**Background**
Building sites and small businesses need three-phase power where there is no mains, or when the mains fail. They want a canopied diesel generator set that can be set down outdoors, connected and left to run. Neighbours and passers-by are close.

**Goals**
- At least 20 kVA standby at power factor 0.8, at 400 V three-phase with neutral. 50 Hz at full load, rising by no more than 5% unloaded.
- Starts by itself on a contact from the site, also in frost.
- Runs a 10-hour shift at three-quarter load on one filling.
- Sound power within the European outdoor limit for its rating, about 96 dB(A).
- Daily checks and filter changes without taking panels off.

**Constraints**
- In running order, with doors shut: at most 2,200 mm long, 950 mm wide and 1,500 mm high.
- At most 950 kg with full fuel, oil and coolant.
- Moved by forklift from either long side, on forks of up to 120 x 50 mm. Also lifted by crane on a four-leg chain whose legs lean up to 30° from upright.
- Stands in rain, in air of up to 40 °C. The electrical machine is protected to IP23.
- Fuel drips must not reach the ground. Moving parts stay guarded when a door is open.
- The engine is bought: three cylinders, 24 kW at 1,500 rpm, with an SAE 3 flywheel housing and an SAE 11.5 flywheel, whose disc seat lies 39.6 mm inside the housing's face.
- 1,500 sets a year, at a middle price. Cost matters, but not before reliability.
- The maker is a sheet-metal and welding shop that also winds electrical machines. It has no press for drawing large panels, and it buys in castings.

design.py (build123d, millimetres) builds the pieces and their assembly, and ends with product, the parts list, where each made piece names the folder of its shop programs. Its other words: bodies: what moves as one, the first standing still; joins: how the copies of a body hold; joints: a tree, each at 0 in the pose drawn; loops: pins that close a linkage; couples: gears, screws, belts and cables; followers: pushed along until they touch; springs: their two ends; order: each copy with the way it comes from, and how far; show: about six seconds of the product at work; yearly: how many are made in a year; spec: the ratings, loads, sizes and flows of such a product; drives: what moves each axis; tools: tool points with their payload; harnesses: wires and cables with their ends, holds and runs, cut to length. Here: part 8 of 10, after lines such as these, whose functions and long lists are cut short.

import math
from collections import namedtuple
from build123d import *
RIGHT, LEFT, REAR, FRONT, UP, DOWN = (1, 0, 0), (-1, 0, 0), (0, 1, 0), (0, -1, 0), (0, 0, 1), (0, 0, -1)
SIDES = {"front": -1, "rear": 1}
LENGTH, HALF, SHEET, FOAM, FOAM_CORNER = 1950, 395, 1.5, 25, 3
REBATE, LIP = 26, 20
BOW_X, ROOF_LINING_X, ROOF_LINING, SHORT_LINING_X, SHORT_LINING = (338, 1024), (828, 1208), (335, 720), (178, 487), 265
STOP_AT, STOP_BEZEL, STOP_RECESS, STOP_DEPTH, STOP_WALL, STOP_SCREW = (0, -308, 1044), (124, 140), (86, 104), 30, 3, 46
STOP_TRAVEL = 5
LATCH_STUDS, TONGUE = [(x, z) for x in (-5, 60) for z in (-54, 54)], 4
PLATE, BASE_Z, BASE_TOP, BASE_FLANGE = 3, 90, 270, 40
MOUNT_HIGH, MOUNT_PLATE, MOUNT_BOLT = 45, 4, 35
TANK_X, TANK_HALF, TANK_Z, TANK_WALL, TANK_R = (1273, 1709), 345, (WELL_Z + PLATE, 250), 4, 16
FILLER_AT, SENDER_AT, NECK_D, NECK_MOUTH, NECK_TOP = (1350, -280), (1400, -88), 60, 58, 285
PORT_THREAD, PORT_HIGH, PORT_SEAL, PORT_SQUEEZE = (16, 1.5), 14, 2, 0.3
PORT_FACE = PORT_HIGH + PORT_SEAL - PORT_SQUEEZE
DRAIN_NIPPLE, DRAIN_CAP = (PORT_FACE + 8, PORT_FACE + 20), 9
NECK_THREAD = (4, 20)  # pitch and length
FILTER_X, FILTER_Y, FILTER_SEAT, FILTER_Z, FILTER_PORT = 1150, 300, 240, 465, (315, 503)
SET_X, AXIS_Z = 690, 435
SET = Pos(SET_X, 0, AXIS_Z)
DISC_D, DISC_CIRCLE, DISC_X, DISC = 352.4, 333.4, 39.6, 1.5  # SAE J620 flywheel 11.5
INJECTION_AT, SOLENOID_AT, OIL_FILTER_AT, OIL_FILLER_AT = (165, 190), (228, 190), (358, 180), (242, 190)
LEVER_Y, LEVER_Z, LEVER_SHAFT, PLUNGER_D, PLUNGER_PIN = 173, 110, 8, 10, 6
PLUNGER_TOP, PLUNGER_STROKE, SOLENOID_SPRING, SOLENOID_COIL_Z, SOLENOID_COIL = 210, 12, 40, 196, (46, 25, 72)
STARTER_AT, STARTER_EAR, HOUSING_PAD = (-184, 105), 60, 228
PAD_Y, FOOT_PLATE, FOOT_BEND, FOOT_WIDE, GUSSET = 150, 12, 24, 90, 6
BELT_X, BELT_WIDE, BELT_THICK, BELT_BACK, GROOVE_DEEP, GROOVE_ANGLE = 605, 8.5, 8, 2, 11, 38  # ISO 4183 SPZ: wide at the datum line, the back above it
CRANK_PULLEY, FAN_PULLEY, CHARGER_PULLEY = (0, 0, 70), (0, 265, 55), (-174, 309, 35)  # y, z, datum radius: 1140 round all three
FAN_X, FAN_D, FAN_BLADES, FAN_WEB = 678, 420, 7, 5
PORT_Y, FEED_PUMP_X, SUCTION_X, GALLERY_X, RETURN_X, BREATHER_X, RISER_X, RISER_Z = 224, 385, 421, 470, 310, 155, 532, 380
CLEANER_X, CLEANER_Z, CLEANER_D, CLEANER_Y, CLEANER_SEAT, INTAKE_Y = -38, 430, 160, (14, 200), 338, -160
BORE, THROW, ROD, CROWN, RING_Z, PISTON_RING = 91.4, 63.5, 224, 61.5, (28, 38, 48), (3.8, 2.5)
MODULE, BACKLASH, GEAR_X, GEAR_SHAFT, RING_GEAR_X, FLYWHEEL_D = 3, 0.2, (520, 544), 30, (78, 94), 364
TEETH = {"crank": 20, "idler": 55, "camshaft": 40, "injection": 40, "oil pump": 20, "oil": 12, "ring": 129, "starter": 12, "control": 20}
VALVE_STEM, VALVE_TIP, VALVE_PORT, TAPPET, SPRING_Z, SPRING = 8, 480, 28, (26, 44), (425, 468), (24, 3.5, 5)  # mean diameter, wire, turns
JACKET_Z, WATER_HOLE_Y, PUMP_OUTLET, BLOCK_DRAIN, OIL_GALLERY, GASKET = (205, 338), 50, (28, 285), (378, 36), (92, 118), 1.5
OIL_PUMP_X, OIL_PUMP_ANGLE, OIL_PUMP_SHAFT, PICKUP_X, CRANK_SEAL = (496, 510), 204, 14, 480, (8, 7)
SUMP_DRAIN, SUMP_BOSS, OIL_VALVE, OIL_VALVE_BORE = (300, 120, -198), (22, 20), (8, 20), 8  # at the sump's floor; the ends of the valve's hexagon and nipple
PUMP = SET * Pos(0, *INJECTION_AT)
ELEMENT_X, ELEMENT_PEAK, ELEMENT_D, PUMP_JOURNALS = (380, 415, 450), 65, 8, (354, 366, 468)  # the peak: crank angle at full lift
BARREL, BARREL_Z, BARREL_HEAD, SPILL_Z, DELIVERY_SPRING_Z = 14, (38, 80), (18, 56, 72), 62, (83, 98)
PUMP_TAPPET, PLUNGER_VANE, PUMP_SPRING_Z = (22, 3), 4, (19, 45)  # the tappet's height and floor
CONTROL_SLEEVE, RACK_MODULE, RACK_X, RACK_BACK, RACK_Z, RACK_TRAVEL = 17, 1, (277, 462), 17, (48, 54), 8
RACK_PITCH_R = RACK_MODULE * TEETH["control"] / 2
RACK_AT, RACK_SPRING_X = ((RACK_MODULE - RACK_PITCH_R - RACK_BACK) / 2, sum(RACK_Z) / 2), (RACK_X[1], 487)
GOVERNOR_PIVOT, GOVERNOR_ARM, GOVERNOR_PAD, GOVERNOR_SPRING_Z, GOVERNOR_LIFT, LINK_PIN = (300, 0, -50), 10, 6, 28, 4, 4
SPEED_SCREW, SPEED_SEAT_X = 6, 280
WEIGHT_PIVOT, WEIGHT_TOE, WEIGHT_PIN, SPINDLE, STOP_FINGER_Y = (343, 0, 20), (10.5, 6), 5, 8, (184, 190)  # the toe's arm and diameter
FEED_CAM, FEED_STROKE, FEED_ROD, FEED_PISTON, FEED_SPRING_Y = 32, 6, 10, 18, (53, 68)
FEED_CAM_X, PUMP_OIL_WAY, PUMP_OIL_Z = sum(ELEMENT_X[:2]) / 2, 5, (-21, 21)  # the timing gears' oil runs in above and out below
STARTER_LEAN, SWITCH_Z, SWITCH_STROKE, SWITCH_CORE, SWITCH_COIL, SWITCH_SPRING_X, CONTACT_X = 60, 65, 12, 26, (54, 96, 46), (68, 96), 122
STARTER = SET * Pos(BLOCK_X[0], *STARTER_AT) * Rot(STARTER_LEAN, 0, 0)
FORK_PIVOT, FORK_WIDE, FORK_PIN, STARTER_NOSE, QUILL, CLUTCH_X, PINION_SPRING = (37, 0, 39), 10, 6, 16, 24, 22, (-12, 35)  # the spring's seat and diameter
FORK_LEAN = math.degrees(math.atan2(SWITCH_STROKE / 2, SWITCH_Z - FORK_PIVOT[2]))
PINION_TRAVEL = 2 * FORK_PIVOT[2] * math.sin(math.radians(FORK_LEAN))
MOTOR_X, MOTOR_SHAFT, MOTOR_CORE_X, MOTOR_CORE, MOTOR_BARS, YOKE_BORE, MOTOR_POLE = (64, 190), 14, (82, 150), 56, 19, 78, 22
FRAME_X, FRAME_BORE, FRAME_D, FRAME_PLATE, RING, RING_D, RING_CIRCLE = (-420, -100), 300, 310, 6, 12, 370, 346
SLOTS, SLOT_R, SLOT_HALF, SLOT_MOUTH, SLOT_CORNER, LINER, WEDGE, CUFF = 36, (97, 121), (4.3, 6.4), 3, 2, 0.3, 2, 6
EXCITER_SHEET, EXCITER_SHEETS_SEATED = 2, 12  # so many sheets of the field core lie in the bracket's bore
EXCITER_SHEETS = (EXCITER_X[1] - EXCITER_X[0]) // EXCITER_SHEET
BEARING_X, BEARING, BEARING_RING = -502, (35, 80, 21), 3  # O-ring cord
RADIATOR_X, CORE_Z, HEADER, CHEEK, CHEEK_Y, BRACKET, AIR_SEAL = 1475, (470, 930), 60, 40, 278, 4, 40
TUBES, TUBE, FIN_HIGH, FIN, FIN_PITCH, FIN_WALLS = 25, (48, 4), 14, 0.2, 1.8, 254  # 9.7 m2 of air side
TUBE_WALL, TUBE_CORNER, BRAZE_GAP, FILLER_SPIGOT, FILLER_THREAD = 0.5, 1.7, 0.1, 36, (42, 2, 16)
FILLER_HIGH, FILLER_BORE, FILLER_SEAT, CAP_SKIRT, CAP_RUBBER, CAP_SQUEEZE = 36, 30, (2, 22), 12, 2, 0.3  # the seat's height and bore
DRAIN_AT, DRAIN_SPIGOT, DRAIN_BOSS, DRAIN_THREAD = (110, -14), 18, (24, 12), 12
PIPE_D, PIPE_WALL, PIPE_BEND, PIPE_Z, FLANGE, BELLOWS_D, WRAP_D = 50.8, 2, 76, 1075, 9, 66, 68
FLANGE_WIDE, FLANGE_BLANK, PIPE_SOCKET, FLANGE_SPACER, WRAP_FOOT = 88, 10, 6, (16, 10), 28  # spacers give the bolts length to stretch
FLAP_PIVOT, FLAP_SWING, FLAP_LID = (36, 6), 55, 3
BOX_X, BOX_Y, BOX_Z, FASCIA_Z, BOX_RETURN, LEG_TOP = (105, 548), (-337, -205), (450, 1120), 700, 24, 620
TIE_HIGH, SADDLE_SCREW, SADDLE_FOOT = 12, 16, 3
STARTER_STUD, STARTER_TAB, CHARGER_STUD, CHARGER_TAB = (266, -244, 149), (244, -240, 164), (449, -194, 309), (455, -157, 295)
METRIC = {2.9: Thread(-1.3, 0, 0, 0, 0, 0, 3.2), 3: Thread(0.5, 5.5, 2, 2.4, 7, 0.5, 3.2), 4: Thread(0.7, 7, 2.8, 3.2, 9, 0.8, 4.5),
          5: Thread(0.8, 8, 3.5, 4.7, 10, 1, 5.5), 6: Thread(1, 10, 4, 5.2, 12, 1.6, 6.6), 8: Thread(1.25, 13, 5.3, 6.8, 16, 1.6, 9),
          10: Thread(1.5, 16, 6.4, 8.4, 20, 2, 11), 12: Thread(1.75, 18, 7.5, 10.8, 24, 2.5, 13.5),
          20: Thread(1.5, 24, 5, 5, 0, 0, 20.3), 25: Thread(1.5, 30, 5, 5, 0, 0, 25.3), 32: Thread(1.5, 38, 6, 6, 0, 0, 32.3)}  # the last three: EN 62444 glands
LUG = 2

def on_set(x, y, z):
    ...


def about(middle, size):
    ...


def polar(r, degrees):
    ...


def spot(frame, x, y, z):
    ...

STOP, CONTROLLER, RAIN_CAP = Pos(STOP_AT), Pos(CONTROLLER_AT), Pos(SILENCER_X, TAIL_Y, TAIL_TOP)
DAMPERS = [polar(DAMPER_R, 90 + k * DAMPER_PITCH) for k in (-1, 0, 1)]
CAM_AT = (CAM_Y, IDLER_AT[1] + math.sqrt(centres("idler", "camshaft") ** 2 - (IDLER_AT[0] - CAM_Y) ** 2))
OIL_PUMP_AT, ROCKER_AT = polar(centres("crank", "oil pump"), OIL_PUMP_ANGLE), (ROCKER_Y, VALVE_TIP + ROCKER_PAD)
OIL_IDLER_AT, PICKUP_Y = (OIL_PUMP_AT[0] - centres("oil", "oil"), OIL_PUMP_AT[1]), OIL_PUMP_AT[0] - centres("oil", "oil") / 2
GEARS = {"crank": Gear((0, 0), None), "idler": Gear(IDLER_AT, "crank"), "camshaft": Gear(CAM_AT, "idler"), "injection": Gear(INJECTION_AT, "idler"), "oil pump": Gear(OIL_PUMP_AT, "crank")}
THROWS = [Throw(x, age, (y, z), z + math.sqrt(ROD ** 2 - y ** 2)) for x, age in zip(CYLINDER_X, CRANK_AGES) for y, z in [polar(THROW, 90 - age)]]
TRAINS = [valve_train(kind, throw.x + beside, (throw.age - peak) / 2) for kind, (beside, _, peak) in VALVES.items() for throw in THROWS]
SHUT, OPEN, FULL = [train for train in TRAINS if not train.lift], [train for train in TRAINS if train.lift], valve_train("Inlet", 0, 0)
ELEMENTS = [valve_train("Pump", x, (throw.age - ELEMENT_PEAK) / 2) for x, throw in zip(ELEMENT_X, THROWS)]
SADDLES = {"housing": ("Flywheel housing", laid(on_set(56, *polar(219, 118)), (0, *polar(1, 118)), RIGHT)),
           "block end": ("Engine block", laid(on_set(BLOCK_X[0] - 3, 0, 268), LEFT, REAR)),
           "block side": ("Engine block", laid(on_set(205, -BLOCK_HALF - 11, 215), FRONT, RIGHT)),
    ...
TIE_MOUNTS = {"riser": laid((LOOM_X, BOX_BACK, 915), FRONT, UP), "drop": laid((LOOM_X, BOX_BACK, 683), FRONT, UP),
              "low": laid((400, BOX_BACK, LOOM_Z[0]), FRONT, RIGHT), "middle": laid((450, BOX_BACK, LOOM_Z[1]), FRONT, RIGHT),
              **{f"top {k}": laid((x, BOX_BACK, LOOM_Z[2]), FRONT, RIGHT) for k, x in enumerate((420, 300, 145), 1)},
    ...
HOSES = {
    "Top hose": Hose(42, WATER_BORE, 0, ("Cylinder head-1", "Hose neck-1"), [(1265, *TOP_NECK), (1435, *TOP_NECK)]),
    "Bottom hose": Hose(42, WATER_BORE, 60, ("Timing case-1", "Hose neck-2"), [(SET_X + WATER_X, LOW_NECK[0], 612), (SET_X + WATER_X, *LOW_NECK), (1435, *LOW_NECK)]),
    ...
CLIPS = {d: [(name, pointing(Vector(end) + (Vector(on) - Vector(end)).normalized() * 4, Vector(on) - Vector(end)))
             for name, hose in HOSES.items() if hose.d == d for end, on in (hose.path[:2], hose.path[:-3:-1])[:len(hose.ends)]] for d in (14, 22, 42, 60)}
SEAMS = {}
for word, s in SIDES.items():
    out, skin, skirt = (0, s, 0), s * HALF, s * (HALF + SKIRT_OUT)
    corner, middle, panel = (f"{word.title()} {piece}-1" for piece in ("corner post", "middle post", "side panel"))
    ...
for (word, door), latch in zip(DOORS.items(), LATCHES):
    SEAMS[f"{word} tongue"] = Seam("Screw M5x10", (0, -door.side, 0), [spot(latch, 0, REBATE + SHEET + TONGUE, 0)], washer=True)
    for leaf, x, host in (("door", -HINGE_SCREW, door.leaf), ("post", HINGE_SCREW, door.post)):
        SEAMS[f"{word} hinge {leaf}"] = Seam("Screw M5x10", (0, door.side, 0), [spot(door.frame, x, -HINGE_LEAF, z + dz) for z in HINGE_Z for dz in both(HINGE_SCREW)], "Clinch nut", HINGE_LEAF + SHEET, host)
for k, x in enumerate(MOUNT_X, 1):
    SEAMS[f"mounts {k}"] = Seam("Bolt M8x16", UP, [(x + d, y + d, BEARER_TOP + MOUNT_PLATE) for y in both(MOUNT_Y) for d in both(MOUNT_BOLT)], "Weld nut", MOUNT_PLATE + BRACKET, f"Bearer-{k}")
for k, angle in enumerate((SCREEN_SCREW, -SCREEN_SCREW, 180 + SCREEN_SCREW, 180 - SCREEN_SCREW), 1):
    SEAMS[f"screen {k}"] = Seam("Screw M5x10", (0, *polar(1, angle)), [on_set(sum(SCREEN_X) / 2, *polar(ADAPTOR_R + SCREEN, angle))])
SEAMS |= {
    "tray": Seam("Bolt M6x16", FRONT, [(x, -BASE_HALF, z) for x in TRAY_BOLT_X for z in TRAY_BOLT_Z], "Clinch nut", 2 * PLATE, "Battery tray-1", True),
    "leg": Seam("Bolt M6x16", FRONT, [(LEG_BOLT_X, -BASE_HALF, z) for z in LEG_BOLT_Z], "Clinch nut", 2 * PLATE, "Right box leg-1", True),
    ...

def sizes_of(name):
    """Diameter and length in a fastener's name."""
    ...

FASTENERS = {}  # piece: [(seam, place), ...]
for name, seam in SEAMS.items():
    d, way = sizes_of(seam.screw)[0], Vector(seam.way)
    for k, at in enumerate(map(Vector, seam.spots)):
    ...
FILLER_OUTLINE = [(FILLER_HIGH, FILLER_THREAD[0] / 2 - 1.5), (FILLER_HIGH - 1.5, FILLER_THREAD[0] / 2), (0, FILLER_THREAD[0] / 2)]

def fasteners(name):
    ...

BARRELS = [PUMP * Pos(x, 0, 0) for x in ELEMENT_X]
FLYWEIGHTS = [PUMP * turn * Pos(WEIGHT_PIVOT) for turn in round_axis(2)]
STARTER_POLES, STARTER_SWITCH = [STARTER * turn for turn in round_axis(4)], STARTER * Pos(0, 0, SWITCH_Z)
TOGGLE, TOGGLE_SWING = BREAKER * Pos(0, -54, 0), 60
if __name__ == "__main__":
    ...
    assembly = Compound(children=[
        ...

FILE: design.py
        *fasteners("Bolt M6x16"),  # Bolt M6x16
        *fasteners("Bolt M6x20"),  # Bolt M6x20
        *fasteners("Bolt M6x40"),  # Bolt M6x40
        *fasteners("Bolt M8x16"),  # Bolt M8x16
        *fasteners("Bolt M8x20"),  # Bolt M8x20
        *fasteners("Bolt M8x25"),  # Bolt M8x25
        *fasteners("Bolt M8x30"),  # Bolt M8x30
        *fasteners("Bolt M8x35"),  # Bolt M8x35
        *fasteners("Bolt M8x65"),  # Bolt M8x65
        *fasteners("Bolt M10x20"),  # Bolt M10x20
        *fasteners("Bolt M10x25"),  # Bolt M10x25
        *fasteners("Bolt M10x30"),  # Bolt M10x30
        *fasteners("Bolt M12x20"),  # Bolt M12x20
        *fasteners("Bolt M12x25"),  # Bolt M12x25
        *fasteners("Clinch nut M4"),  # Clinch nut M4
        *fasteners("Clinch nut M5"),  # Clinch nut M5
        *fasteners("Clinch nut M6"),  # Clinch nut M6
        *fasteners("Gland M20x10"),  # Gland M20x10
        *fasteners("Gland M25x10"),  # Gland M25x10
        *fasteners("Gland M32x12"),  # Gland M32x12
        *fasteners("Gland nut M20"),  # Gland nut M20
        *fasteners("Gland nut M25"),  # Gland nut M25
        *fasteners("Gland nut M32"),  # Gland nut M32
        *fasteners("Lock washer M6"),  # Lock washer M6
        *fasteners("Lock washer M8"),  # Lock washer M8
        *fasteners("Nut M6"),  # Nut M6
        *fasteners("Nut M8"),  # Nut M8
        *fasteners("Screw 2.9x13"),  # Screw 2.9x13
        *fasteners("Screw M3x6"),  # Screw M3x6
        *fasteners("Screw M4x10"),  # Screw M4x10
        *fasteners("Screw M4x12"),  # Screw M4x12
        *fasteners("Screw M5x10"),  # Screw M5x10
        *fasteners("Stud M6x20"),  # Stud M6x20
        *fasteners("Stud M6x30"),  # Stud M6x30
        *fasteners("Stud M8x40"),  # Stud M8x40
        *fasteners("Terminal nut M6"),  # Terminal nut M6
        *fasteners("Terminal nut M8"),  # Terminal nut M8
        *fasteners("Washer M5"),  # Washer M5
        *fasteners("Washer M6"),  # Washer M6
        *fasteners("Washer M8"),  # Washer M8
        *fasteners("Weld nut M8"),  # Weld nut M8
    ])


# ================================================================ Product

GREEN, ENGINE_GREEN, BLACK, BRIGHT, FOAM_GREY = "#00a08c paint", "#1a9c84 paint", "black paint", "stainless steel", "#2c2c2c plastic"
MADE = {
    ("mild steel S235", GREEN): ["Base pan", "Base end plate", "Base far plate", "Tank well", "Well boss", "Gland plate", "Fork pocket", "Pocket tie", "Bearer", "Tank stop", "Heater bracket", "Battery tray",
                                 "Front silencer post", "Rear silencer post", "Left box leg", "Right box leg", "Arch beam", "Arch packer", "Deck drain"],
    ("structural steel S355", GREEN): ["Lifting eye", "Arch upright"],
    ("steel DC01", GREEN): ["Front corner post", "Rear corner post", "Front middle post", "Rear middle post", "Front side panel", "Rear side panel", "End panel", "Far end panel",
                            "Short header", "Long header", "Short sill", "Long sill", "Roof", "Roof bow", "Filler cover", "Bulkhead", "Deck", "Inlet panel", "Inlet baffle",
                            "Control door", "Engine door"],
    ("mild steel S235", ENGINE_GREEN): ["Engine foot", "Foot gusset", "Stator frame", "Frame flange", "Frame end ring", "Alternator foot", "Box saddle", "Frame lug"],
    ("steel DC01", ENGINE_GREEN): ["Air screen", "End cover", "Terminal box", "Terminal lid"],
    ("cast iron", ENGINE_GREEN): ["End bracket"],
    ("aluminium A356", ENGINE_GREEN): ["Adaptor"],
    ("aluminium A356", "aluminium"): ["Alternator fan"],
    ("mild steel S235", BLACK): ["Filter bracket", "Filter gusset", "Cleaner bracket", "Cleaner gusset", "Shelf gusset", "Shield stay", "Radiator rail",
                                 "Rail sleeve", "Radiator bearer", "Radiator stay", "Exhaust flange", "Exhaust pipe", "Link pipe", "Silencer end", "Silencer inlet"],
    ("steel DC01", BLACK): ["Battery strap", "Fan shroud", "Front fan guard", "Rear fan guard", "Front guard back", "Rear guard back", "Guard floor", "Pulley guard", "Pulley guard back",
                            "Gate cover", "Guard shutter", "Silencer shell", "First baffle", "Second baffle", "Control box", "Fascia", "Terminal cover"],
    ("steel DC01", "#3a3a3c paint"): ["Heat shield", "Shield cheek"],
    ("galvanised steel DX51D", "zinc steel"): ["Breaker bridge"],
    ("steel DC01", "zinc steel"): ["Inlet ring"],
    ("aluminium 5052-H32", "aluminium"): ["Diode heat sink"],
    ("stainless steel 304", BRIGHT): ["Long bellows", "Bellows ring", "Tail pipe"],
    ("steel C45", "steel"): ["Rotor shaft", "Coupling hub", "Exciter stator"],
    ("mild steel S235", "zinc steel"): ["Disc clamp ring", "Radiator foot plate", "Hub plate"],
    ("spring steel", "blackened steel"): ["Coupling disc"],
    ("electrical steel M400-50A", "steel"): ["Stator core", "Rotor core", "Exciter rotor"],
    ("copper winding", "copper"): ["Stator winding", "Rotor coil", "Exciter coil", "Exciter winding"],
    ("copper ETP", "copper"): ["Damper bar", "Damper plate"],
    ("copper ETP", "tin"): ["Output link", "Earth bar"],
    ("PPS-GF40", "#4a3c30 plastic"): ["Pole cheek"],
    ("pultruded GRP", "#c8c090 plastic"): ["Slot wedge", "Coil wedge"],
    ("aramid paper", "white plastic"): ["Slot liner"],
    ("G10 laminate", "#c8c090 plastic"): ["Rectifier disc", "Rectifier spacer"],
    ("GPO-3 laminate", "#8c2a1e plastic"): ["Stud board", "Output board"],
    ("FR4", "green plastic"): ["Regulator board", "Controller board"],
    ("aluminium 6063-T6", BLACK): ["Radiator top tank", "Radiator bottom tank", "Hose neck", "Filler neck", "Drain boss", "Overflow nipple", "Stay boss"],
    ("aluminium 3003 brazing sheet", BLACK): ["Radiator side"],
    ("aluminium 3003 brazing sheet", "aluminium"): ["Radiator tube", "Radiator fin"],
    ("HDPE", "#d8d4cc plastic"): ["Fuel tank", "Tank neck", "Tank boss"],
    ("PP", "black plastic"): ["Inlet grille"],
    ("ASA", "black plastic"): ["Stop pocket"],
    ("PC-ABS V0", "light grey plastic"): ["Controller case", "Controller cover"],
    ("silicone", "#5a6470 plastic"): ["Controller key"],
    ("PC", "clear"): ["Window pane"],
    ("rubber EPDM", "black rubber"): ["Filler gasket"],
    ("foam", "grey plastic"): ["Window gasket"],
    ("foam", FOAM_GREY): ["Tank pad", "Tank buffer", "End buffer", "Deck seal", "Bulkhead seal", "Tank seal", "Roof lining", "Short roof lining", "End lining", "Far lining", "Side lining", "Baffle lining",
                          "Control door lining", "Engine door lining", "Control door seal", "Engine door seal"],
}
STANDARDS = {"Bolt": "ISO4017", "Stud": "ISO4017", "Screw": "ISO7045", "Nut": "ISO4032", "Washer": "ISO7089", "Clinch nut": "CLINCH"}
ENGINE = "diesel engine, 3 cylinders, 2.5 L, 24 kW at 1500 rpm, SAE 3 / 11.5"
MOUNT, HINGE, LATCH = "anti-vibration mount 150 kg, M12", "stainless butt hinge 80 x 82", "folding T-handle latch with key lock"
SOLENOID, CHARGER, CLEANER = "pull-and-hold stop solenoid 12 V 12 W", "charging alternator 14 V 35 A", "dry air cleaner 160 with band and rain hood"
HEATER, STARTER_MOTOR, PRESSURE_CAP = "coolant heater 230 V 500 W with thermostat and thermal cut-out", "starter motor 12 V 2.5 kW", "radiator pressure cap 0.9 bar"
STOP_SWITCH, MCB, FLAP = "emergency stop switch 22 mm, mushroom 40, twist release", "miniature circuit breaker 4-pole C32 400 V 6 kA", "exhaust rain cap 51 with clamp"


def bought(name, material, finish, grams, *threads):
    return {"bought": name, "material": material, "finish": finish, "grams": grams} | ({"threads": list(threads)} if threads else {})


def thread(male, d, pitch, start, way, length):
    return {"male": male, "d": d, "pitch": pitch, "from": list(start), "to": list(Vector(start) + Vector(way) * length)}


def tapped(name, under, frame=SET):
    """The threads of a bought unit that a seam's screws go into, `under` mm below their heads."""
    seam = SEAMS[name]
    d, length = sizes_of(seam.screw)
    inward = -Vector(seam.way)
    return [thread(False, d, METRIC[d].pitch, Vector(at) - frame.position + inward * under, inward, length - under + 2 * METRIC[d].pitch) for at in seam.spots]

def standard(name):
    (kind, _, size), (d, *length) = name.rpartition(" "), sizes_of(name)
    if kind == "Weld nut":
        return bought(f"weld nut DIN 929 {size}", "mild steel S235", GREEN, 5, thread(False, d, METRIC[d].pitch, (0, 0, 0), UP, METRIC[d].nut))
    if kind == "Lock washer":
        return bought(f"wedge-locking washer pair DIN 25201 {size}", "stainless steel 316", BRIGHT, d / 5)
    if kind == "Terminal nut":
        return bought(f"nut {size} with captive conical washer", "brass CW617N", "brass", d - 3, thread(False, d, METRIC[d].pitch, (0, 0, 0), UP, METRIC[d].nut + 1))
    if kind == "Gland nut":
        return bought(f"gland lock nut {size} x 1.5", "PA6", "black plastic", 4, thread(False, d, 1.5, (0, 0, 0), UP, METRIC[d].nut))
    if kind == "Gland":
        return bought(f"cable gland M{d:g} x 1.5", "PA6", "black plastic", d, thread(True, d, 1.5, (0, 0, 0), DOWN, length[0]))
    return {"bought": f"{STANDARDS[kind] if size[0] == 'M' else 'TAPPING'} {size}"} | ({"finish": "brass"} if kind == "Stud" else {})


BOUGHT = {
    "Engine block": bought(ENGINE, "cast iron", ENGINE_GREEN, 75000, *tapped("front engine foot", FOOT_PLATE), *tapped("rear engine foot", FOOT_PLATE), *tapped("solenoid", 6),
                           *tapped("engine earth", LUG), thread(True, 16, 1.5, (*OIL_FILTER_AT, -30), DOWN, 14)),
    "Flywheel housing": bought(ENGINE, "cast iron", ENGINE_GREEN, 28000, *tapped("housing", RING), *tapped("starter", 10), *tapped("cleaner bracket", BRACKET)),
    "Crankshaft": bought(ENGINE, "ductile iron", "steel", 60000, *tapped("discs", 2 * DISC)),
    **{name: bought(ENGINE, "steel C45", "steel", grams) for name, grams in (
        ("Ring gear", 1700), ("Connecting rod", 1300), ("Gudgeon pin", 350), ("Crank gear", 280), ("Idler gear", 2400), ("Camshaft gear", 1400), ("Injection gear", 1400), ("Push rod", 120),
        ("Rocker", 130), ("Rocker shaft", 1700), ("Inlet valve", 130), ("Exhaust valve", 120), ("Injector", 160), ("Oil pickup", 250), ("Oil pump gear", 650), ("Oil pump idler", 90),
        ("Pump camshaft", 1150), ("Pump tappet", 22), ("Pump plunger", 23), ("Pump barrel", 49), ("Delivery valve", 3), ("Control sleeve", 18), ("Control rack", 70), ("Governor lever", 90),
        ("Thrust sleeve", 44), ("Flyweight", 38), ("Feed piston", 28), ("Speed screw", 10))},
    **{name: bought(ENGINE, "cast iron", "blackened steel", grams) for name, grams in (("Main cap", 1000), ("Piston ring", 20), ("Camshaft", 2700), ("Tappet", 90))},
    **{name: bought(ENGINE, "spring steel", "blackened steel", grams) for name, grams in (
        ("Valve spring", 30), ("Pressed valve spring", 30), ("Plunger spring", 10), ("Pressed plunger spring", 10), ("Delivery spring", 1), ("Governor spring", 1), ("Rack spring", 0.1), ("Feed spring", 2))},
    **{name: bought(ENGINE, "rubber NBR", "black rubber", grams) for name, grams in (("Rear crank seal", 20), ("Front crank seal", 12))},
    "Head gasket": bought(ENGINE, "stainless steel 304", "steel", 500),
    "Feed pump": bought(ENGINE, "aluminium A380", ENGINE_GREEN, 400),
    "Piston": bought(ENGINE, "aluminium A356", "aluminium", 950),
    "Thermostat": bought(ENGINE, "brass C360", "brass", 50),
    "Oil sump": bought(ENGINE, "cast iron", ENGINE_GREEN, 12000, thread(False, DRAIN_THREAD, METRIC[DRAIN_THREAD].pitch, SUMP_DRAIN, FRONT, SUMP_BOSS[1])),
    "Oil drain valve": bought("self-closing oil drain valve M12 with bonded seal, M16 x 1.5 for the hose", "mild steel S235", "zinc steel", 36,
                              thread(True, DRAIN_THREAD, METRIC[DRAIN_THREAD].pitch, (0, 0, 0), DOWN, DRAIN_BOSS[1]), thread(True, *PORT_THREAD, (0, 0, OIL_VALVE[1]), DOWN, OIL_VALVE[1] - OIL_VALVE[0])),
    "Oil cap": bought(ENGINE, "PA6", "black plastic", 60),
    "Cylinder head": bought(ENGINE, "cast iron", ENGINE_GREEN, 28000, *tapped("shield stays", PLATE), *tapped("stay head", BRACKET)),
    "Rocker cover": bought(ENGINE, "steel DC01", ENGINE_GREEN, 1500),
    "Timing case": bought(ENGINE, "cast iron", ENGINE_GREEN, 12000, *tapped("charger", 12)),
    "Fan pulley": bought(ENGINE, "cast iron", BLACK, 2200, *tapped("fan", FAN_WEB + PLATE)),
    "Injection pump": bought(ENGINE, "aluminium A380", ENGINE_GREEN, 5500),
    "Stop lever": bought(ENGINE, "mild steel S235", "zinc steel", 140),
    "Exhaust manifold": bought(ENGINE, "cast iron", "#66705e paint", 4500, *tapped("exhaust", FLANGE_SPACER[1] + FLANGE + GASKET)),
    "Engine sender": bought(ENGINE, "brass C360", "brass", 60),
    "Oil filter": bought("spin-on oil filter 76 x 120", "steel DC01", "#ece6da paint", 420, thread(False, 16, 1.5, (0, 0, 0), DOWN, 16)),
    "Fuel filter": bought("spin-on fuel filter with water drain 94 x 140", "steel DC01", "#ece6da paint", 600, thread(False, 16, 1.5, (0, 0, 0), DOWN, 16)),
    "Fuel filter head": bought("fuel filter head, 8 mm barbs", "aluminium A380", "aluminium", 600, thread(True, 16, 1.5, (0, 0, 0), DOWN, 14)),
    "Stop solenoid": bought(SOLENOID, "mild steel S235", "zinc steel", 850),
    "Solenoid coil": bought(SOLENOID, "copper winding", "copper", 450),
    "Solenoid spring": bought(SOLENOID, "spring steel", "blackened steel", 2),
    "Solenoid plunger": bought(SOLENOID, "mild steel S235", "zinc steel", 80),
    "Solenoid boots": bought(SOLENOID, "PVC", "red plastic", 20),
    "Starter": bought(STARTER_MOTOR, "mild steel S235", BLACK, 3500, thread(True, 8, METRIC[8].pitch, STARTER_STUD, RIGHT, 14)),
    **{name: bought(STARTER_MOTOR, "steel C45", "steel", grams) for name, grams in (("Starter armature", 1300), ("Starter pinion", 480), ("Starter fork", 55), ("Starter plunger", 180))},
    **{name: bought(STARTER_MOTOR, "copper winding", "copper", grams) for name, grams in (("Starter winding", 550), ("Starter field coil", 120), ("Starter pull coil", 280))},
    **{name: bought(STARTER_MOTOR, "spring steel", "blackened steel", grams) for name, grams in (("Brush spring", 0.3), ("Starter return spring", 2), ("Pinion spring", 8))},
    "Starter brush": bought(STARTER_MOTOR, "graphite", "blackened steel", 5),
    "Charging alternator": bought(CHARGER, "aluminium A380", "aluminium", 3200, *tapped("shutter", SHEET)),
    "Charging pulley": bought(CHARGER, "mild steel S235", "zinc steel", 650),
    "Fan belt": bought("V-belt SPZ 1140", "rubber CR", "black rubber", 90),
    "Cooling fan": bought("pusher fan 420, 7 blades", "PA6-GF30", "#dcd8c8 plastic", 650),
    "Hub sleeve": bought("knurled compression limiter 10 x 6.6 x 5", "steel C45", "zinc steel", 2),
    "Air cleaner": bought(CLEANER, "steel DC01", BLACK, 1300, *tapped("cleaner", BRACKET)),
    "Cleaner cover": bought(CLEANER, "steel DC01", BLACK, 500, thread(True, 8, 1.25, (CLEANER_X, CLEANER_Y[1] + 2, CLEANER_Z), REAR, 16)),
    "Air element": bought(CLEANER, "paper", "#e0c880 plastic", 300),
    **{name: bought(CLEANER, "stainless steel 304", BRIGHT, grams) for name, grams in (("Hood clip", 25), ("Dust valve clip", 16))},
    "Wing nut": {"bought": "DIN315 M8"},
    "Coolant heater": bought(HEATER, "aluminium A380", BLACK, 600),
    "Heater head": bought(HEATER, "aluminium A380", "aluminium", 200),
    "Fuel cap": bought("vented fuel cap 60", "PA6", "black plastic", 60, thread(False, NECK_D, NECK_THREAD[0], (0, 0, 0), DOWN, 18)),
    "Level sender": bought("fuel level sender 225, 10 to 180 ohm", "PA6", "black plastic", 160, thread(False, NECK_D, NECK_THREAD[0], (0, 0, 0), DOWN, 18)),
    "Tank union": bought("swivel tank elbow M16 x 1.5 with dip tube, 8 mm barb", "mild steel S235", "zinc steel", 90, thread(True, *PORT_THREAD, (0, 0, PORT_FACE), DOWN, PORT_FACE - 2)),
    "Tank drain": bought("pump-out union M16 x 1.5 with dip tube 10 x 1", "mild steel S235", "zinc steel", 85, thread(True, *PORT_THREAD, (0, 0, PORT_FACE), DOWN, PORT_FACE - 2),
                         thread(True, *PORT_THREAD, (0, 0, DRAIN_NIPPLE[1]), DOWN, DRAIN_NIPPLE[1] - DRAIN_NIPPLE[0])),
    "Drain cap": bought("blanking cap M16 x 1.5 with bonded seal", "mild steel S235", "zinc steel", 15, thread(False, *PORT_THREAD, (0, 0, 0), DOWN, DRAIN_CAP)),
    "Port seal": bought("flat sealing ring 16 x 24 x 2", "rubber NBR", "black rubber", 1),
    "Battery": bought("lead-acid starter battery 12 V 60 Ah, L2", "PP", "black plastic", 15000),
    "Cable grommet": bought("membrane grommet for a 50 hole", "rubber EPDM", "black rubber", 12),
    "Small grommet": bought("membrane grommet for a 20 hole", "rubber EPDM", "black rubber", 3),
    "Roof shim": bought("slotted shim 20 x 36 x 1.5", "stainless steel 304", BRIGHT, 7),
    "Mount plate": bought(MOUNT, "mild steel S235", ENGINE_GREEN, 270),
    "Mount rubber": bought(MOUNT, "rubber NR", "black rubber", 140),
    "Mount cap": bought(MOUNT, "mild steel S235", "zinc steel", 200, thread(False, 12, 1.75, (0, 0, MOUNT_HIGH), DOWN, 21)),
    "Hinge post leaf": bought(HINGE, "stainless steel 304", BRIGHT, 120),
    "Hinge door leaf": bought(HINGE, "stainless steel 304", BRIGHT, 90),
    "Latch dish": bought(LATCH, "stainless steel 304", BRIGHT, 330, *[thread(True, 5, 0.8, (x, 0, z), REAR, 10) for x, z in LATCH_STUDS]),
    "Latch spindle": bought(LATCH, "stainless steel 304", BRIGHT, 40, thread(False, 5, 0.8, (0, REBATE + SHEET + TONGUE, 0), FRONT, 11)),
    "Latch tongue": bought("latch tongue 52, square hole 8", "mild steel S235", "zinc steel", 36),
    "Latch handle": bought(LATCH, "zinc", "chrome", 130),
    "Lock cap": bought(LATCH, "PA6", "dark grey plastic", 6),
    "Stop switch": bought(STOP_SWITCH, "PA6", "#e0c040 plastic", 25, thread(True, 22, 1.5, (STOP_DEPTH, 0, 0), RIGHT, 18)),
    "Stop button": bought(STOP_SWITCH, "PA6", "red plastic", 20),
    "Stop contacts": bought("contact block 2 NC 10 A with ring nut", "PA6", "dark grey plastic", 35, thread(False, 22, 1.5, (STOP_DEPTH + STOP_WALL, 0, 0), RIGHT, 17)),
    "Shaft key": bought("parallel key DIN 6885 A 14 x 9 x 90", "steel C45", "steel", 86),
    "Exciter key": bought("parallel key DIN 6885 A 8 x 7 x 45", "steel C45", "steel", 19),
    "Bearing inner ring": {"bought": "BEARING 6307"},
    "Bearing outer ring": {"bought": "BEARING 6307"},
    "Bearing O-ring": {"bought": f"ORING {BEARING[1]}x{BEARING_RING}", "material": "rubber NBR"},
    "Circlip": bought("circlip DIN 471 35 x 1.5", "spring steel", "blackened steel", 4) | {"flexible": True},
    "Exciter circlip": bought("circlip DIN 471 45 x 1.75", "spring steel", "blackened steel", 7) | {"flexible": True},
    "Lead grommet": bought("sleeve grommet for a 40 hole", "silicone", "black rubber", 10),
    "Diode module": bought("three-diode rotating rectifier module 25 A 800 V with varistor", "PBT-GF30", "black plastic", 30),
    "Board spacer": bought("spacer 16 x 6.6 x 20", "PA6-GF30", "black plastic", 5),
    "Standoff": {"bought": "STANDOFF M3x10"},
    "Radiator cap": bought(PRESSURE_CAP, "stainless steel 304", BRIGHT, 90, thread(False, *FILLER_THREAD[:2], (0, 0, FILLER_HIGH - CAP_SKIRT), UP, CAP_SKIRT)),
    **{name: bought(PRESSURE_CAP, "stainless steel 304", BRIGHT, grams) for name, grams in (("Cap valve", 7), ("Cap spring", 5))},
    **{name: bought(PRESSURE_CAP, "rubber EPDM", "black rubber", 1) for name in ("Cap valve seal", "Cap gasket", "Cap vacuum valve")},
    "Recovery bottle": bought("coolant recovery bottle 1 L with vented cap", "PP", "#e8e4d8 plastic", 160),
    "P-clip": bought("P-clip DIN 3016 for 14, M6", "stainless steel 304", BRIGHT, 6),
    "Drain plug": bought("drain plug M12 with bonded seal", "mild steel S235", "zinc steel", 22, thread(True, DRAIN_THREAD, METRIC[DRAIN_THREAD].pitch, (0, 0, 0), DOWN, DRAIN_BOSS[1])),
    "Exhaust wrap": bought("glass fibre exhaust tape 50 x 3", "fabric", "#e4ded0 plastic", 600),
    "Exhaust gasket": bought("beaded multi-layer steel exhaust gasket, bore 51, four M8 on 66, 800 C", "stainless steel 304", "steel", 50),
    "Flange spacer": bought("exhaust bolt spacer 16 x 9 x 10", "stainless steel 304", BRIGHT, 11),
    "Wrap clip": bought(f"hose clip DIN 3017 for {WRAP_D}", "stainless steel 304", BRIGHT, 23),
    "Exhaust clamp": bought("stepped exhaust band clamp 54 to 50.8", "stainless steel 304", BRIGHT, 220),
    "Rain cap collar": bought(FLAP, "mild steel S235", "zinc steel", 90),
    "Rain flap": bought(FLAP, "mild steel S235", BLACK, 130),
    "Display": bought("graphic display 128 x 64, 3.3 V 0.2 W", "glass", "#a8bcc8 plastic", 30),
    "Breaker": bought(MCB, "PA6", "light grey plastic", 470),
    "Breaker toggle": bought(MCB, "PA6", "black plastic", 10),
    "Breaker rail": bought("DIN rail 35 x 7.5, 100 long", "galvanised steel DX51D", "zinc steel", 33),
    "Relay rail": bought("DIN rail 35 x 7.5, 225 long", "galvanised steel DX51D", "zinc steel", 75),
    "Sensing fuses": bought("DIN rail fuse holder, 3 poles and neutral link, with fuses 10x38 gG 2 A 500 V", "PA6", "light grey plastic", 260),
    "Battery fuses": bought("DIN rail fuse holder, 4 poles with line comb, with fuses 10x38 gG 6, 6, 10 and 25 A", "PA6", "light grey plastic", 270),
    "Relay": bought("DIN rail relay, coil 12 V 2 W, contacts 40 A", "PA6", "dark grey plastic", 180),
    "Battery charger": bought("DIN rail battery charger 230 V to 13.8 V 60 W", "PC", "dark grey plastic", 300),
    "Terminal strip": bought("DIN rail terminal strip, 4 screw terminals 6 mm2 with bridges", "PA6", "grey plastic", 56),
    "Current transformer": bought("current transformer 50/5 A, window 16", "PA6", "black plastic", 140),
    "Plus clamp": bought("battery post clamp + with M8 stud", "brass CW617N", "red paint", 95),
    "Minus clamp": bought("battery post clamp - with M8 stud", "brass CW617N", "tin", 95),
    "Plus boot": bought("insulating boot for a battery post clamp", "rubber EPDM", "red rubber", 14),
    "Stud boot": bought("insulating boot for an M6 terminal stud", "rubber EPDM", "red rubber", 5),
    "Feed fuses": bought("stud-mounted fuse block M8 with insulating hood and two fuses, 30 A and 50 A 58 V", "PA6-GF30", "red plastic", 70, thread(False, 8, METRIC[8].pitch, (LUG, 0, 0), RIGHT, 15)),
    "Tie mount": bought("self-adhesive cable tie mount 24 x 24", "PA6", "white plastic", 2),
    "Tie saddle": bought("heat-stabilised cable tie saddle, M5", "PA6-GF30", "black plastic", 3),
    "Top hose": bought("coolant hose 32 x 42", "rubber EPDM", "black rubber", 120),
    "Bottom hose": bought("coolant elbow hose 32 x 42", "rubber EPDM", "black rubber", 250),
    "Intake hose": bought("air intake elbow hose 50 x 60", "rubber EPDM", "black rubber", 280),
    # Cured to their shape on a mandrel
    **{name: bought("moulded coolant elbow hose 16 x 22, SAE J20 R3", "rubber EPDM", "black rubber", grams) for name, grams in (("Bypass hose", 45), ("Heater hose", 120))},
    **{name: bought("moulded fuel elbow hose 8 x 14, SAE J30 R7", "rubber NBR", "black rubber", 30) for name in ("Filter inlet hose", "Filter outlet hose")},
    **{name: bought(f"coolant hose {run.bore} x {run.d}", "rubber EPDM", "black rubber", 6 * run.d) for name, run in HOSES.items() if name.startswith(("Riser", "Overflow"))},
    **{name: bought(f"fuel and oil hose {run.bore} x {run.d}", "rubber NBR", "black rubber", 8 * run.d) for name, run in HOSES.items() if name.startswith(("Suction", "Return", "Breather"))},
    **{f"Hose clip {d}": bought(f"hose clip DIN 3017 for {d}", "stainless steel 304", BRIGHT, d / 2) for d in CLIPS},
    **{name: standard(name) for name in [*FASTENERS, "Nut M5"]},
}
PIECES = {name: {"folder": name.lower().replace(" ", "_"), "material": material, "finish": finish} for (material, finish), names in MADE.items() for name in names} | BOUGHT
for name, (host, _) in SADDLES.items():
    PIECES[host]["threads"] += tapped(f"{name} saddle", SADDLE_FOOT)
PIECES["Tank neck"]["threads"] = [thread(True, NECK_D, NECK_THREAD[0], (0, 0, NECK_TOP - TANK_Z[1]), DOWN, NECK_THREAD[1])]
PIECES["Tank boss"]["threads"] = [thread(False, *PORT_THREAD, (0, 0, PORT_HIGH), DOWN, PORT_HIGH + 3)]
PIECES["Filler neck"]["threads"] = [thread(True, *FILLER_THREAD[:2], (0, 0, FILLER_OUTLINE[0][0]), DOWN, FILLER_THREAD[2])]


def radially(at):
    return [Vector(0, at[1], at[2] - AXIS_Z).normalized() * 110]


def through_window(at):
    """Out of the adaptor by the nearest of its six windows."""
    angle = 60 * round(math.degrees(math.atan2(at[2] - AXIS_Z, at[1])) / 60)
    return [Vector(on_set(at[0] - SET_X, *polar(280, angle))) - Vector(at)]


def past_box_return(at):
    return [(math.copysign(30, sum(BOX_X) / 2 - at[0]), 0, 0), (0, -150, 0)]


# Fasteners that can't come straight in: how far they draw back along their axis, and their way out from there
SCREW_TRAVEL = {"discs": 80, "engine mounts": 45, "filter bracket": 125}
SCREW_WAYS = {"frame": radially, "housing": radially, "discs": through_window, "starter": lambda at: [(0, -120, math.copysign(120, at[2] - AXIS_Z - STARTER_AT[1]))],
              "engine mounts": lambda at: [(0, math.copysign(200, at[1]), 0)], "filter bracket": lambda at: [(FILTER_X - 80 - at[0], 0, 0), (0, 240, 0)]}
NUT_TRAVEL = {f"{side} panel foot": 60 for side in SIDES} | {"left box side": 40, "right box side": 40}
NUT_WAYS = {"fascia": past_box_return, "terminal cover": past_box_return, "stop gland": past_box_return, "loom gland": past_box_return, "heater gland": past_box_return}


def copies(piece, last, first=1):
    return [f"{piece}-{k}" for k in range(first, last + 1)]


def in_seam(name, *kinds):
    """The copies of a seam's fasteners whose names begin so."""
    return [f"{piece}-{k}" for piece, rows in FASTENERS.items() if piece.startswith(kinds) for k, (seam, _) in enumerate(rows, 1) if seam == name]


def joined(how, piece, *others):
    return [[other, piece, how] for other in others]


def put(names, way=None, travel=None):
    return {"put": [names] if isinstance(names, str) else names} | ({"from": list(way), "travel": travel} if way else {})


def in_place(names, how):
    return put(names) | {"in_place": how}


def group(name, *steps):
    return {"group": name, "steps": list(steps)}


def bring(name, kind, move, ways):
    """The steps that bring a seam's screws or nuts in along their axis; where that is blocked, each comes from the side first."""
    if name not in ways:
        return [put(in_seam(name, kind), move.normalized(), move.length)]
    return [put(copy) | {"path": [list(leg) for leg in (move, *ways[name](at))]} for copy, at in zip(in_seam(name, kind), SEAMS[name].spots)]


def captive_nuts(host):
    return [step for name, seam in SEAMS.items() if seam.host == host for step in bring(name, seam.nut, Vector(seam.way) * -NUT_TRAVEL.get(name, 6), NUT_WAYS)]


def with_nuts(host, *steps):
    """A group of a piece with its clinch or weld nuts, which goes in as @host."""
    return group(host, put(host), *captive_nuts(host), *steps)


def screws(name):
    seam = SEAMS[name]
    return [put(in_seam(name, "Washer", "Lock washer"), seam.way, 8)] * (seam.washer or seam.lock) + bring(name, seam.screw, Vector(seam.way) * SCREW_TRAVEL.get(name, sizes_of(seam.screw)[1] + 2), SCREW_WAYS)


def nuts(name):
    seam = SEAMS[name]
    kinds = [kind for kind in (seam.nut, "Terminal nut") if kind and in_seam(name, kind) and not seam.host]
    return [step for kind in kinds for step in bring(name, kind, Vector(seam.way) * (seam.grip - sizes_of(seam.screw)[1] - 2), NUT_WAYS)]


def fasten(*names):
    return [step for name in names for step in screws(name) + nuts(name)]


def clips_of(name):
    d = HOSES[name].d
    return [f"Hose clip {d}-{k}" for k, (owner, _) in enumerate(CLIPS[d], 1) if owner == name]


def fit_hoses(*names):
    return [step for name in names for step in (in_place(f"{name}-1", "threaded"), put(clips_of(name)) | {"along": f"{name}-1"})]


def door_piece(door, kind):
    return door.leaf.replace("-", f" {kind}-")


def parts_of(unit):
    return [copy for name, piece in BOUGHT.items() if piece["bought"] == unit for copy in copies(name, UNIT_COUNTS.get(name, 1))]


UNIT_COUNTS = {"Piston ring": 9, "Valve spring": len(SHUT), "Pressed valve spring": len(OPEN), **dict.fromkeys(("Tappet", "Push rod", "Rocker"), 6),
               **dict.fromkeys(("Main cap", "Starter field coil", "Starter brush", "Brush spring"), 4), **dict.fromkeys(("Engine sender", "Plunger spring", "Flyweight"), 2),
               **dict.fromkeys(("Connecting rod", "Piston", "Gudgeon pin", "Inlet valve", "Exhaust valve", "Injector",
                                "Pump tappet", "Pump plunger", "Pump barrel", "Delivery valve", "Delivery spring", "Control sleeve"), 3)}
ROOF_LININGS = copies("Roof lining", len(ROOF_LINING_X)) + copies("Short roof lining", len(SHORT_LINING_X))
AC_DEVICES, DC_DEVICES = ["Sensing fuses-1", "Battery charger-1", *copies("Terminal strip", 2)], ["Battery fuses-1", *copies("Relay", 2)]
*BOX_TIE_MOUNTS, FOOT_TIE_MOUNT, RAIL_TIE_MOUNT, HEATER_TIE_MOUNT, REGULATOR_TIE_MOUNT = copies("Tie mount", len(TIE_MOUNTS))
BODIES = {
    "frame": ["Base pan-1"],
    "rotor": ["Crankshaft-1", "Ring gear-1", "Crank gear-1", "Rotor shaft-1", *copies("Shaft key", 2), "Coupling hub-1", *copies("Coupling disc", 2), "Disc clamp ring-1", "Alternator fan-1", "Rotor core-1", *copies("Rotor coil", 4),
              *copies("Damper bar", 4 * len(DAMPERS)), *copies("Damper plate", 8), *copies("Pole cheek", 8), *copies("Coil wedge", 4),
              "Exciter rotor-1", "Exciter key-1", "Exciter winding-1", "Rectifier spacer-1", "Rectifier disc-1", *copies("Diode heat sink", 2), *copies("Diode module", 2), "Bearing inner ring-1", "Circlip-1", "Exciter circlip-1",
              *in_seam("hub", "Bolt"), *in_seam("discs", "Bolt"), *in_seam("diodes", "Screw")],
    "fan": ["Fan pulley-1", "Cooling fan-1", *copies("Hub sleeve", 4), "Hub plate-1", *in_seam("fan", "Bolt", "Lock washer")],
    "charging rotor": ["Charging pulley-1"],
    "idler": ["Idler gear-1"],
    "camshaft": ["Camshaft-1", "Camshaft gear-1"],
    "injection": ["Injection gear-1", "Pump camshaft-1"],
    "thrust sleeve": ["Thrust sleeve-1"],
    "governor lever": ["Governor lever-1"],
    "rack": ["Control rack-1"],
    "feed piston": ["Feed piston-1"],
    "starter armature": ["Starter armature-1", "Starter winding-1"],
    "starter pinion": ["Starter pinion-1"],
    "starter fork": ["Starter fork-1"],
    "starter plunger": ["Starter plunger-1"],
    "oil pump": ["Oil pump gear-1"],
    "oil idler": ["Oil pump idler-1"],
    "solenoid plunger": ["Solenoid plunger-1"],
    "stop lever": ["Stop lever-1"],
    "stop button": ["Stop button-1"],
    "breaker toggle": ["Breaker toggle-1"],
    "rain flap": ["Rain flap-1"],
}
JOINTS = [
    {"name": "crank", "type": "hinge", "on": "frame", "moves": "rotor", "at": on_set(0, 0, 0), "axis": LEFT},
    {"name": "fan", "type": "hinge", "on": "frame", "moves": "fan", "at": on_set(BELT_X, *FAN_PULLEY[:2]), "axis": LEFT},
    {"name": "charging", "type": "hinge", "on": "frame", "moves": "charging rotor", "at": on_set(BELT_X, *CHARGER_PULLEY[:2]), "axis": LEFT},
    {"name": "oil idler", "type": "hinge", "on": "frame", "moves": "oil idler", "at": on_set(sum(OIL_PUMP_X) / 2, *OIL_IDLER_AT), "axis": LEFT},
    {"name": "fuel solenoid", "type": "slide", "on": "frame", "moves": "solenoid plunger", "at": on_set(*SOLENOID_AT, PLUNGER_TOP), "axis": UP, "range": [0, PLUNGER_STROKE]},
    {"name": "stop lever", "type": "hinge", "on": "frame", "moves": "stop lever", "at": on_set(RETURN_X, LEVER_Y, LEVER_Z), "axis": REAR},
    {"name": "emergency stop", "type": "slide", "on": "frame", "moves": "stop button", "at": STOP_AT, "axis": RIGHT, "range": [0, STOP_TRAVEL], "holds_by": ["Stop button-1", "Stop switch-1"]},
    {"name": "breaker", "type": "hinge", "on": "frame", "moves": "breaker toggle", "at": spot(TOGGLE, 0, 0, 0), "axis": LEFT, "range": [0, TOGGLE_SWING], "holds_by": ["Breaker toggle-1", "Breaker-1"]},
    {"name": "rain flap", "type": "hinge", "on": "frame", "moves": "rain flap", "at": spot(RAIN_CAP, 0, *FLAP_PIVOT), "axis": LEFT, "range": [0, FLAP_SWING], "holds_by": "load"},
]
LOOPS = [{"between": ["stop lever", "solenoid plunger"], "type": "slot", "at": on_set(SOLENOID_AT[0], LEVER_Y, LEVER_Z), "axis": REAR, "along": RIGHT}]
COUPLES = [{"follows": "fan", "drive": "crank", "between": ["Fan pulley-1", "Crankshaft-1"], "belt": "Fan belt-1"},
           {"follows": "charging", "drive": "crank", "between": ["Charging pulley-1", "Crankshaft-1"], "belt": "Fan belt-1"}]
FOLLOWERS = []
SPRINGS = [{"copy": "Solenoid spring-1", "from": ["frame", on_set(*SOLENOID_AT, PLUNGER_TOP + SOLENOID_SPRING)], "to": ["solenoid plunger", on_set(*SOLENOID_AT, PLUNGER_TOP)]}]
for name, (at, drive) in list(GEARS.items())[1:]:
    JOINTS.append({"name": name, "type": "hinge", "on": "frame", "moves": name, "at": on_set(sum(GEAR_X) / 2, *at), "axis": LEFT})
    COUPLES.append({"follows": name, "drive": drive, "ratio": -TEETH[drive] / TEETH[name], "between": [f"{name.capitalize()} gear-1", f"{drive.capitalize()} gear-1"]})
COUPLES.append({"follows": "oil idler", "drive": "oil pump", "ratio": -1, "between": ["Oil pump idler-1", "Oil pump gear-1"]})
for k, throw in enumerate(THROWS, 1):
    rod, piston, gudgeon = f"rod {k}", f"piston {k}", on_set(throw.x, 0, throw.piston_z)
    BODIES |= {rod: [f"Connecting rod-{k}"], piston: [f"Piston-{k}", f"Gudgeon pin-{k}", *copies("Piston ring", 3 * k, 3 * k - 2)]}
    JOINTS += [{"name": rod, "type": "hinge", "on": "rotor", "moves": rod, "at": on_set(throw.x, *throw.pin), "axis": LEFT},
               {"name": piston, "type": "slide", "on": "frame", "moves": piston, "at": gudgeon, "axis": UP, "range": about(ROD - throw.piston_z, 2 * THROW)}]
    LOOPS.append({"between": [rod, piston], "at": gudgeon, "axis": LEFT})
for k, train in enumerate(TRAINS, 1):
    tappet, rocker, poppet, head = f"tappet {k}", f"rocker {k}", f"valve {k}", f"{train.kind} valve-{(k - 1) % 3 + 1}"
    BODIES |= {tappet: [f"Tappet-{k}", f"Push rod-{k}"], rocker: [f"Rocker-{k}"], poppet: [head]}
    JOINTS += [{"name": tappet, "type": "slide", "on": "frame", "moves": tappet, "at": on_set(train.x, *CAM_AT), "axis": UP, "range": [-train.rise, FULL.rise - train.rise]},
               {"name": rocker, "type": "hinge", "on": "frame", "moves": rocker, "at": on_set(train.x, *ROCKER_AT), "axis": LEFT, "range": [-train.rock, FULL.rock - train.rock]},
               {"name": poppet, "type": "slide", "on": "frame", "moves": poppet, "at": on_set(train.x, 0, SPRING_Z[0]), "axis": DOWN, "range": [-train.lift, FULL.lift - train.lift]}]
    FOLLOWERS += [{"joint": joint, "between": pair, "toward": -1} for joint, pair in
                  ((tappet, [f"Tappet-{k}", "Camshaft-1"]), (rocker, [f"Rocker-{k}", f"Push rod-{k}"]), (poppet, [head, f"Rocker-{k}"]))]
    SPRINGS.append({"copy": f"Pressed valve spring-{OPEN.index(train) + 1}" if train.lift else f"Valve spring-{SHUT.index(train) + 1}",
                    "from": ["frame", on_set(train.x, 0, SPRING_Z[0])], "to": [poppet, on_set(train.x, 0, SPRING_Z[1] - train.lift)]})
# The injection pump: the flyweights push the thrust sleeve against the governor's lever, which draws the rack back and turns the plungers to less fuel
JOINTS += [
    {"name": "governor", "type": "slide", "on": "injection", "moves": "thrust sleeve", "at": spot(PUMP, WEIGHT_PIVOT[0], 0, 0), "axis": LEFT, "range": [0, GOVERNOR_LIFT], "holds_by": "load"},
    {"name": "governor lever", "type": "hinge", "on": "frame", "moves": "governor lever", "at": spot(PUMP, *GOVERNOR_PIVOT), "axis": REAR,
     "range": [0, math.degrees(math.atan2(RACK_TRAVEL, RACK_AT[1] - GOVERNOR_PIVOT[2]))]},
    {"name": "rack", "type": "slide", "on": "frame", "moves": "rack", "at": spot(PUMP, ELEMENT_X[1], *RACK_AT), "axis": RIGHT, "range": [0, RACK_TRAVEL]},
    {"name": "feed piston", "type": "slide", "on": "frame", "moves": "feed piston", "at": spot(PUMP, FEED_CAM_X, FEED_SPRING_Y[0], 0), "axis": REAR, "range": about(0, FEED_STROKE)}]
FOLLOWERS += [{"joint": "governor lever", "between": ["Governor lever-1", "Stop lever-1", "Thrust sleeve-1"], "toward": 1},
              {"joint": "rack", "between": ["Control rack-1", "Governor lever-1"], "toward": -1},
              {"joint": "feed piston", "between": ["Feed piston-1", "Pump camshaft-1"], "toward": -1}]
SPRINGS += [{"copy": "Governor spring-1", "from": ["frame", spot(PUMP, SPEED_SEAT_X, 0, GOVERNOR_SPRING_Z)], "to": ["governor lever", spot(PUMP, GOVERNOR_PIVOT[0] - GOVERNOR_ARM / 2, 0, GOVERNOR_SPRING_Z)]},
            {"copy": "Rack spring-1", "from": ["frame", spot(PUMP, RACK_SPRING_X[1], *RACK_AT)], "to": ["rack", spot(PUMP, RACK_SPRING_X[0], *RACK_AT)]},
            {"copy": "Feed spring-1", "from": ["frame", spot(PUMP, FEED_CAM_X, FEED_SPRING_Y[1], 0)], "to": ["feed piston", spot(PUMP, FEED_CAM_X, FEED_SPRING_Y[0], 0)]}]
for k, pivot in enumerate(FLYWEIGHTS, 1):
    weight = f"flyweight {k}"
    BODIES[weight] = [f"Flyweight-{k}"]
    JOINTS.append({"name": weight, "type": "hinge", "on": "injection", "moves": weight, "at": spot(pivot, 0, 0, 0), "axis": REAR})
    LOOPS.append({"between": ["thrust sleeve", weight], "type": "slot", "at": spot(pivot, 0, 0, -WEIGHT_TOE[0]), "axis": REAR, "along": UP})
for k, (element, barrel, spring) in enumerate(zip(ELEMENTS, BARRELS, ["Pressed plunger spring-1", *copies("Plunger spring", 2)]), 1):
    sleeve, plunger = f"control sleeve {k}", f"plunger {k}"
    BODIES |= {sleeve: [f"Control sleeve-{k}"], plunger: [f"Pump plunger-{k}", f"Pump tappet-{k}"]}
    JOINTS += [{"name": sleeve, "type": "hinge", "on": "frame", "moves": sleeve, "at": spot(barrel, 0, 0, RACK_Z[0]), "axis": UP},
               {"name": plunger, "type": "slide", "on": sleeve, "moves": plunger, "at": spot(barrel, 0, 0, BARREL_Z[0]), "axis": UP, "range": [-element.rise, FULL.rise - element.rise]}]
    COUPLES.append({"follows": sleeve, "drive": "rack", "ratio": math.degrees(1 / RACK_PITCH_R), "between": [f"Control sleeve-{k}", "Control rack-1"]})
    FOLLOWERS.append({"joint": plunger, "between": [f"Pump tappet-{k}", "Pump camshaft-1"], "toward": -1})
    SPRINGS.append({"copy": spring, "from": ["frame", spot(barrel, 0, 0, PUMP_SPRING_Z[1])], "to": [plunger, spot(barrel, 0, 0, PUMP_SPRING_Z[0] + element.rise)]})

# The starter: its solenoid throws the pinion into the ring gear by the fork
JOINTS += [
    {"name": "starter", "type": "hinge", "on": "frame", "moves": "starter armature", "at": spot(STARTER, sum(MOTOR_X) / 2, 0, 0), "axis": RIGHT},
    {"name": "starter solenoid", "type": "slide", "on": "frame", "moves": "starter plunger", "at": spot(STARTER_SWITCH, SWITCH_COIL[0], 0, 0), "axis": RIGHT, "range": [0, SWITCH_STROKE]},
    {"name": "starter fork", "type": "hinge", "on": "frame", "moves": "starter fork", "at": spot(STARTER, *FORK_PIVOT), "axis": tuple(Plane(STARTER).y_dir)},
    {"name": "starter pinion", "type": "slide", "on": "starter armature", "moves": "starter pinion", "at": spot(STARTER, CLUTCH_X, 0, 0), "axis": LEFT, "range": [0, PINION_TRAVEL]}]
LOOPS.append({"between": ["starter fork", "starter plunger"], "type": "slot", "at": spot(STARTER_SWITCH, FORK_PIVOT[0] - SWITCH_STROKE / 2, 0, 0),
              "axis": tuple(Plane(STARTER).y_dir), "along": tuple(Plane(STARTER * Rot(0, -FORK_LEAN, 0)).z_dir)})
FOLLOWERS.append({"joint": "starter pinion", "between": ["Starter pinion-1", "Starter fork-1"], "toward": -1})
SPRINGS += [{"copy": "Starter return spring-1", "from": ["frame", spot(STARTER_SWITCH, SWITCH_SPRING_X[1], 0, 0)], "to": ["starter plunger", spot(STARTER_SWITCH, SWITCH_SPRING_X[0], 0, 0)]},
            {"copy": "Pinion spring-1", "from": ["frame", spot(STARTER, PINION_SPRING[0], 0, 0)], "to": ["starter pinion", spot(STARTER, CLUTCH_X, 0, 0)]}]
JOINS = [
    # MIG welds of base, engine feet, alternator frame and exhaust; spot and tack welds of the canopy
    *joined("weld", "Base pan-1", "Base far plate-1", "Tank well-1", *copies("Fork pocket", 2), *copies("Bearer", 2), *copies("Arch packer", 4), "Left box leg-1"),
    *joined("weld", "Tank well-1", "Well boss-1"),
    *joined("weld", "Filter bracket-1", *copies("Filter gusset", 2)), *joined("weld", "Cleaner bracket-1", *copies("Cleaner gusset", 2), *copies("Shelf gusset", 2)),
    *[join for k in (1, 2) for join in joined("weld", f"Fork pocket-{k}", *copies("Pocket tie", 2 * k, 2 * k - 1))
      + joined("weld", f"Engine foot-{k}", f"Radiator rail-{k}", *copies("Foot gusset", 2 * k, 2 * k - 1))
      + joined("weld", f"Radiator rail-{k}", *copies("Rail sleeve", 4 * k, 4 * k - 3))],
    *joined("weld", "Stator frame-1", "Frame flange-1", "Frame end ring-1", "Alternator foot-1", *copies("Box saddle", 2), "Frame lug-1"),
    *joined("weld", "Long bellows-1", *copies("Bellows ring", 2)),  # by laser
    *joined("weld", "Exhaust pipe-1", "Exhaust flange-1", "Bellows ring-1"), ["Bellows ring-2", "Link pipe-1", "weld"],
    *joined("weld", "Silencer shell-1", *copies("Silencer end", 2), "First baffle-1", "Second baffle-1", "Silencer inlet-1", "Tail pipe-1"),
    *[[f"{bay} {member}-{k}", f"{post}-1", "weld"] for member in ("header", "sill")
      for bay, k, posts in (("Short", 1, ("Front corner post", "Front middle post")), ("Long", 1, ("Front middle post", "Front side panel")), ("Long", 2, ("Rear middle post", "Rear side panel"))) for post in posts],
    *joined("weld", "Roof-1", *copies("Roof bow", 2)),
    *joined("weld", "Inlet panel-1", "Inlet baffle-1"),
    *joined("weld", "Deck-1", *copies("Deck drain", 2)),
    *[join for k in (1, 2) for join in joined("weld", f"Arch beam-{k}", f"Arch upright-{k}", f"Arch upright-{k + 2}")],
    *[[f"{side} guard back-1", f"{side} fan guard-1", "weld"] for side in ("Front", "Rear")], ["Guard floor-1", "Fan shroud-1", "weld"], ["Pulley guard back-1", "Pulley guard-1", "weld"],
    *[join for name, seam in SEAMS.items() if seam.host for join in joined("weld" if seam.nut == "Weld nut" else "press", seam.host, *in_seam(name, seam.nut))],
    # The radiator, brazed in one heat
    *[join for k in range(1, TUBES + 1) for join in joined("braze", f"Radiator tube-{k}", "Radiator top tank-1", "Radiator bottom tank-1", *copies("Radiator fin", k + 1, k))],
    *[join for k, fin in ((1, 1), (2, TUBES + 1)) for join in joined("braze", f"Radiator side-{k}", "Radiator top tank-1", "Radiator bottom tank-1", f"Radiator fin-{fin}")],
    *joined("braze", "Radiator top tank-1", "Hose neck-1", "Filler neck-1", "Stay boss-1"),
    *joined("braze", "Filler neck-1", "Overflow nipple-1"),
    *joined("braze", "Radiator bottom tank-1", "Hose neck-2", "Drain boss-1"),
    *joined("press", "Rotor shaft-1", "Rotor core-1", "Exciter rotor-1", "Rectifier disc-1", "Alternator fan-1", "Coupling hub-1", "Bearing inner ring-1"),
    *joined("press", "Stator frame-1", "Stator core-1"),
    *joined("press", "End bracket-1", *copies("Exciter stator", EXCITER_SHEETS_SEATED)),
    *joined("press", "Bearing O-ring-1", "End bracket-1", "Bearing outer ring-1"),
    *joined("press", "Terminal box-1", *copies("Standoff", 4)),
    *joined("glue", "Stator core-1", *copies("Slot liner", SLOTS), *copies("Slot wedge", SLOTS)),
    *joined("glue", "Stator winding-1", *copies("Slot liner", SLOTS)),
    *joined("glue", "Rotor core-1", *copies("Rotor coil", 4), *copies("Pole cheek", 8), *copies("Coil wedge", 4)),
    *[join for k in range(8) for join in joined("solder", f"Damper plate-{k + 1}", *copies("Damper bar", 3 * (k % 4) + 3, 3 * (k % 4) + 1))],
    *joined("snap", "Terminal box-1", "Lead grommet-1"),
    *joined("snap", "Rotor shaft-1", "Circlip-1", "Exciter circlip-1"),
    *[[f"Exciter stator-{k + 1}", f"Exciter stator-{k}", "glue"] for k in range(1, EXCITER_SHEETS)],
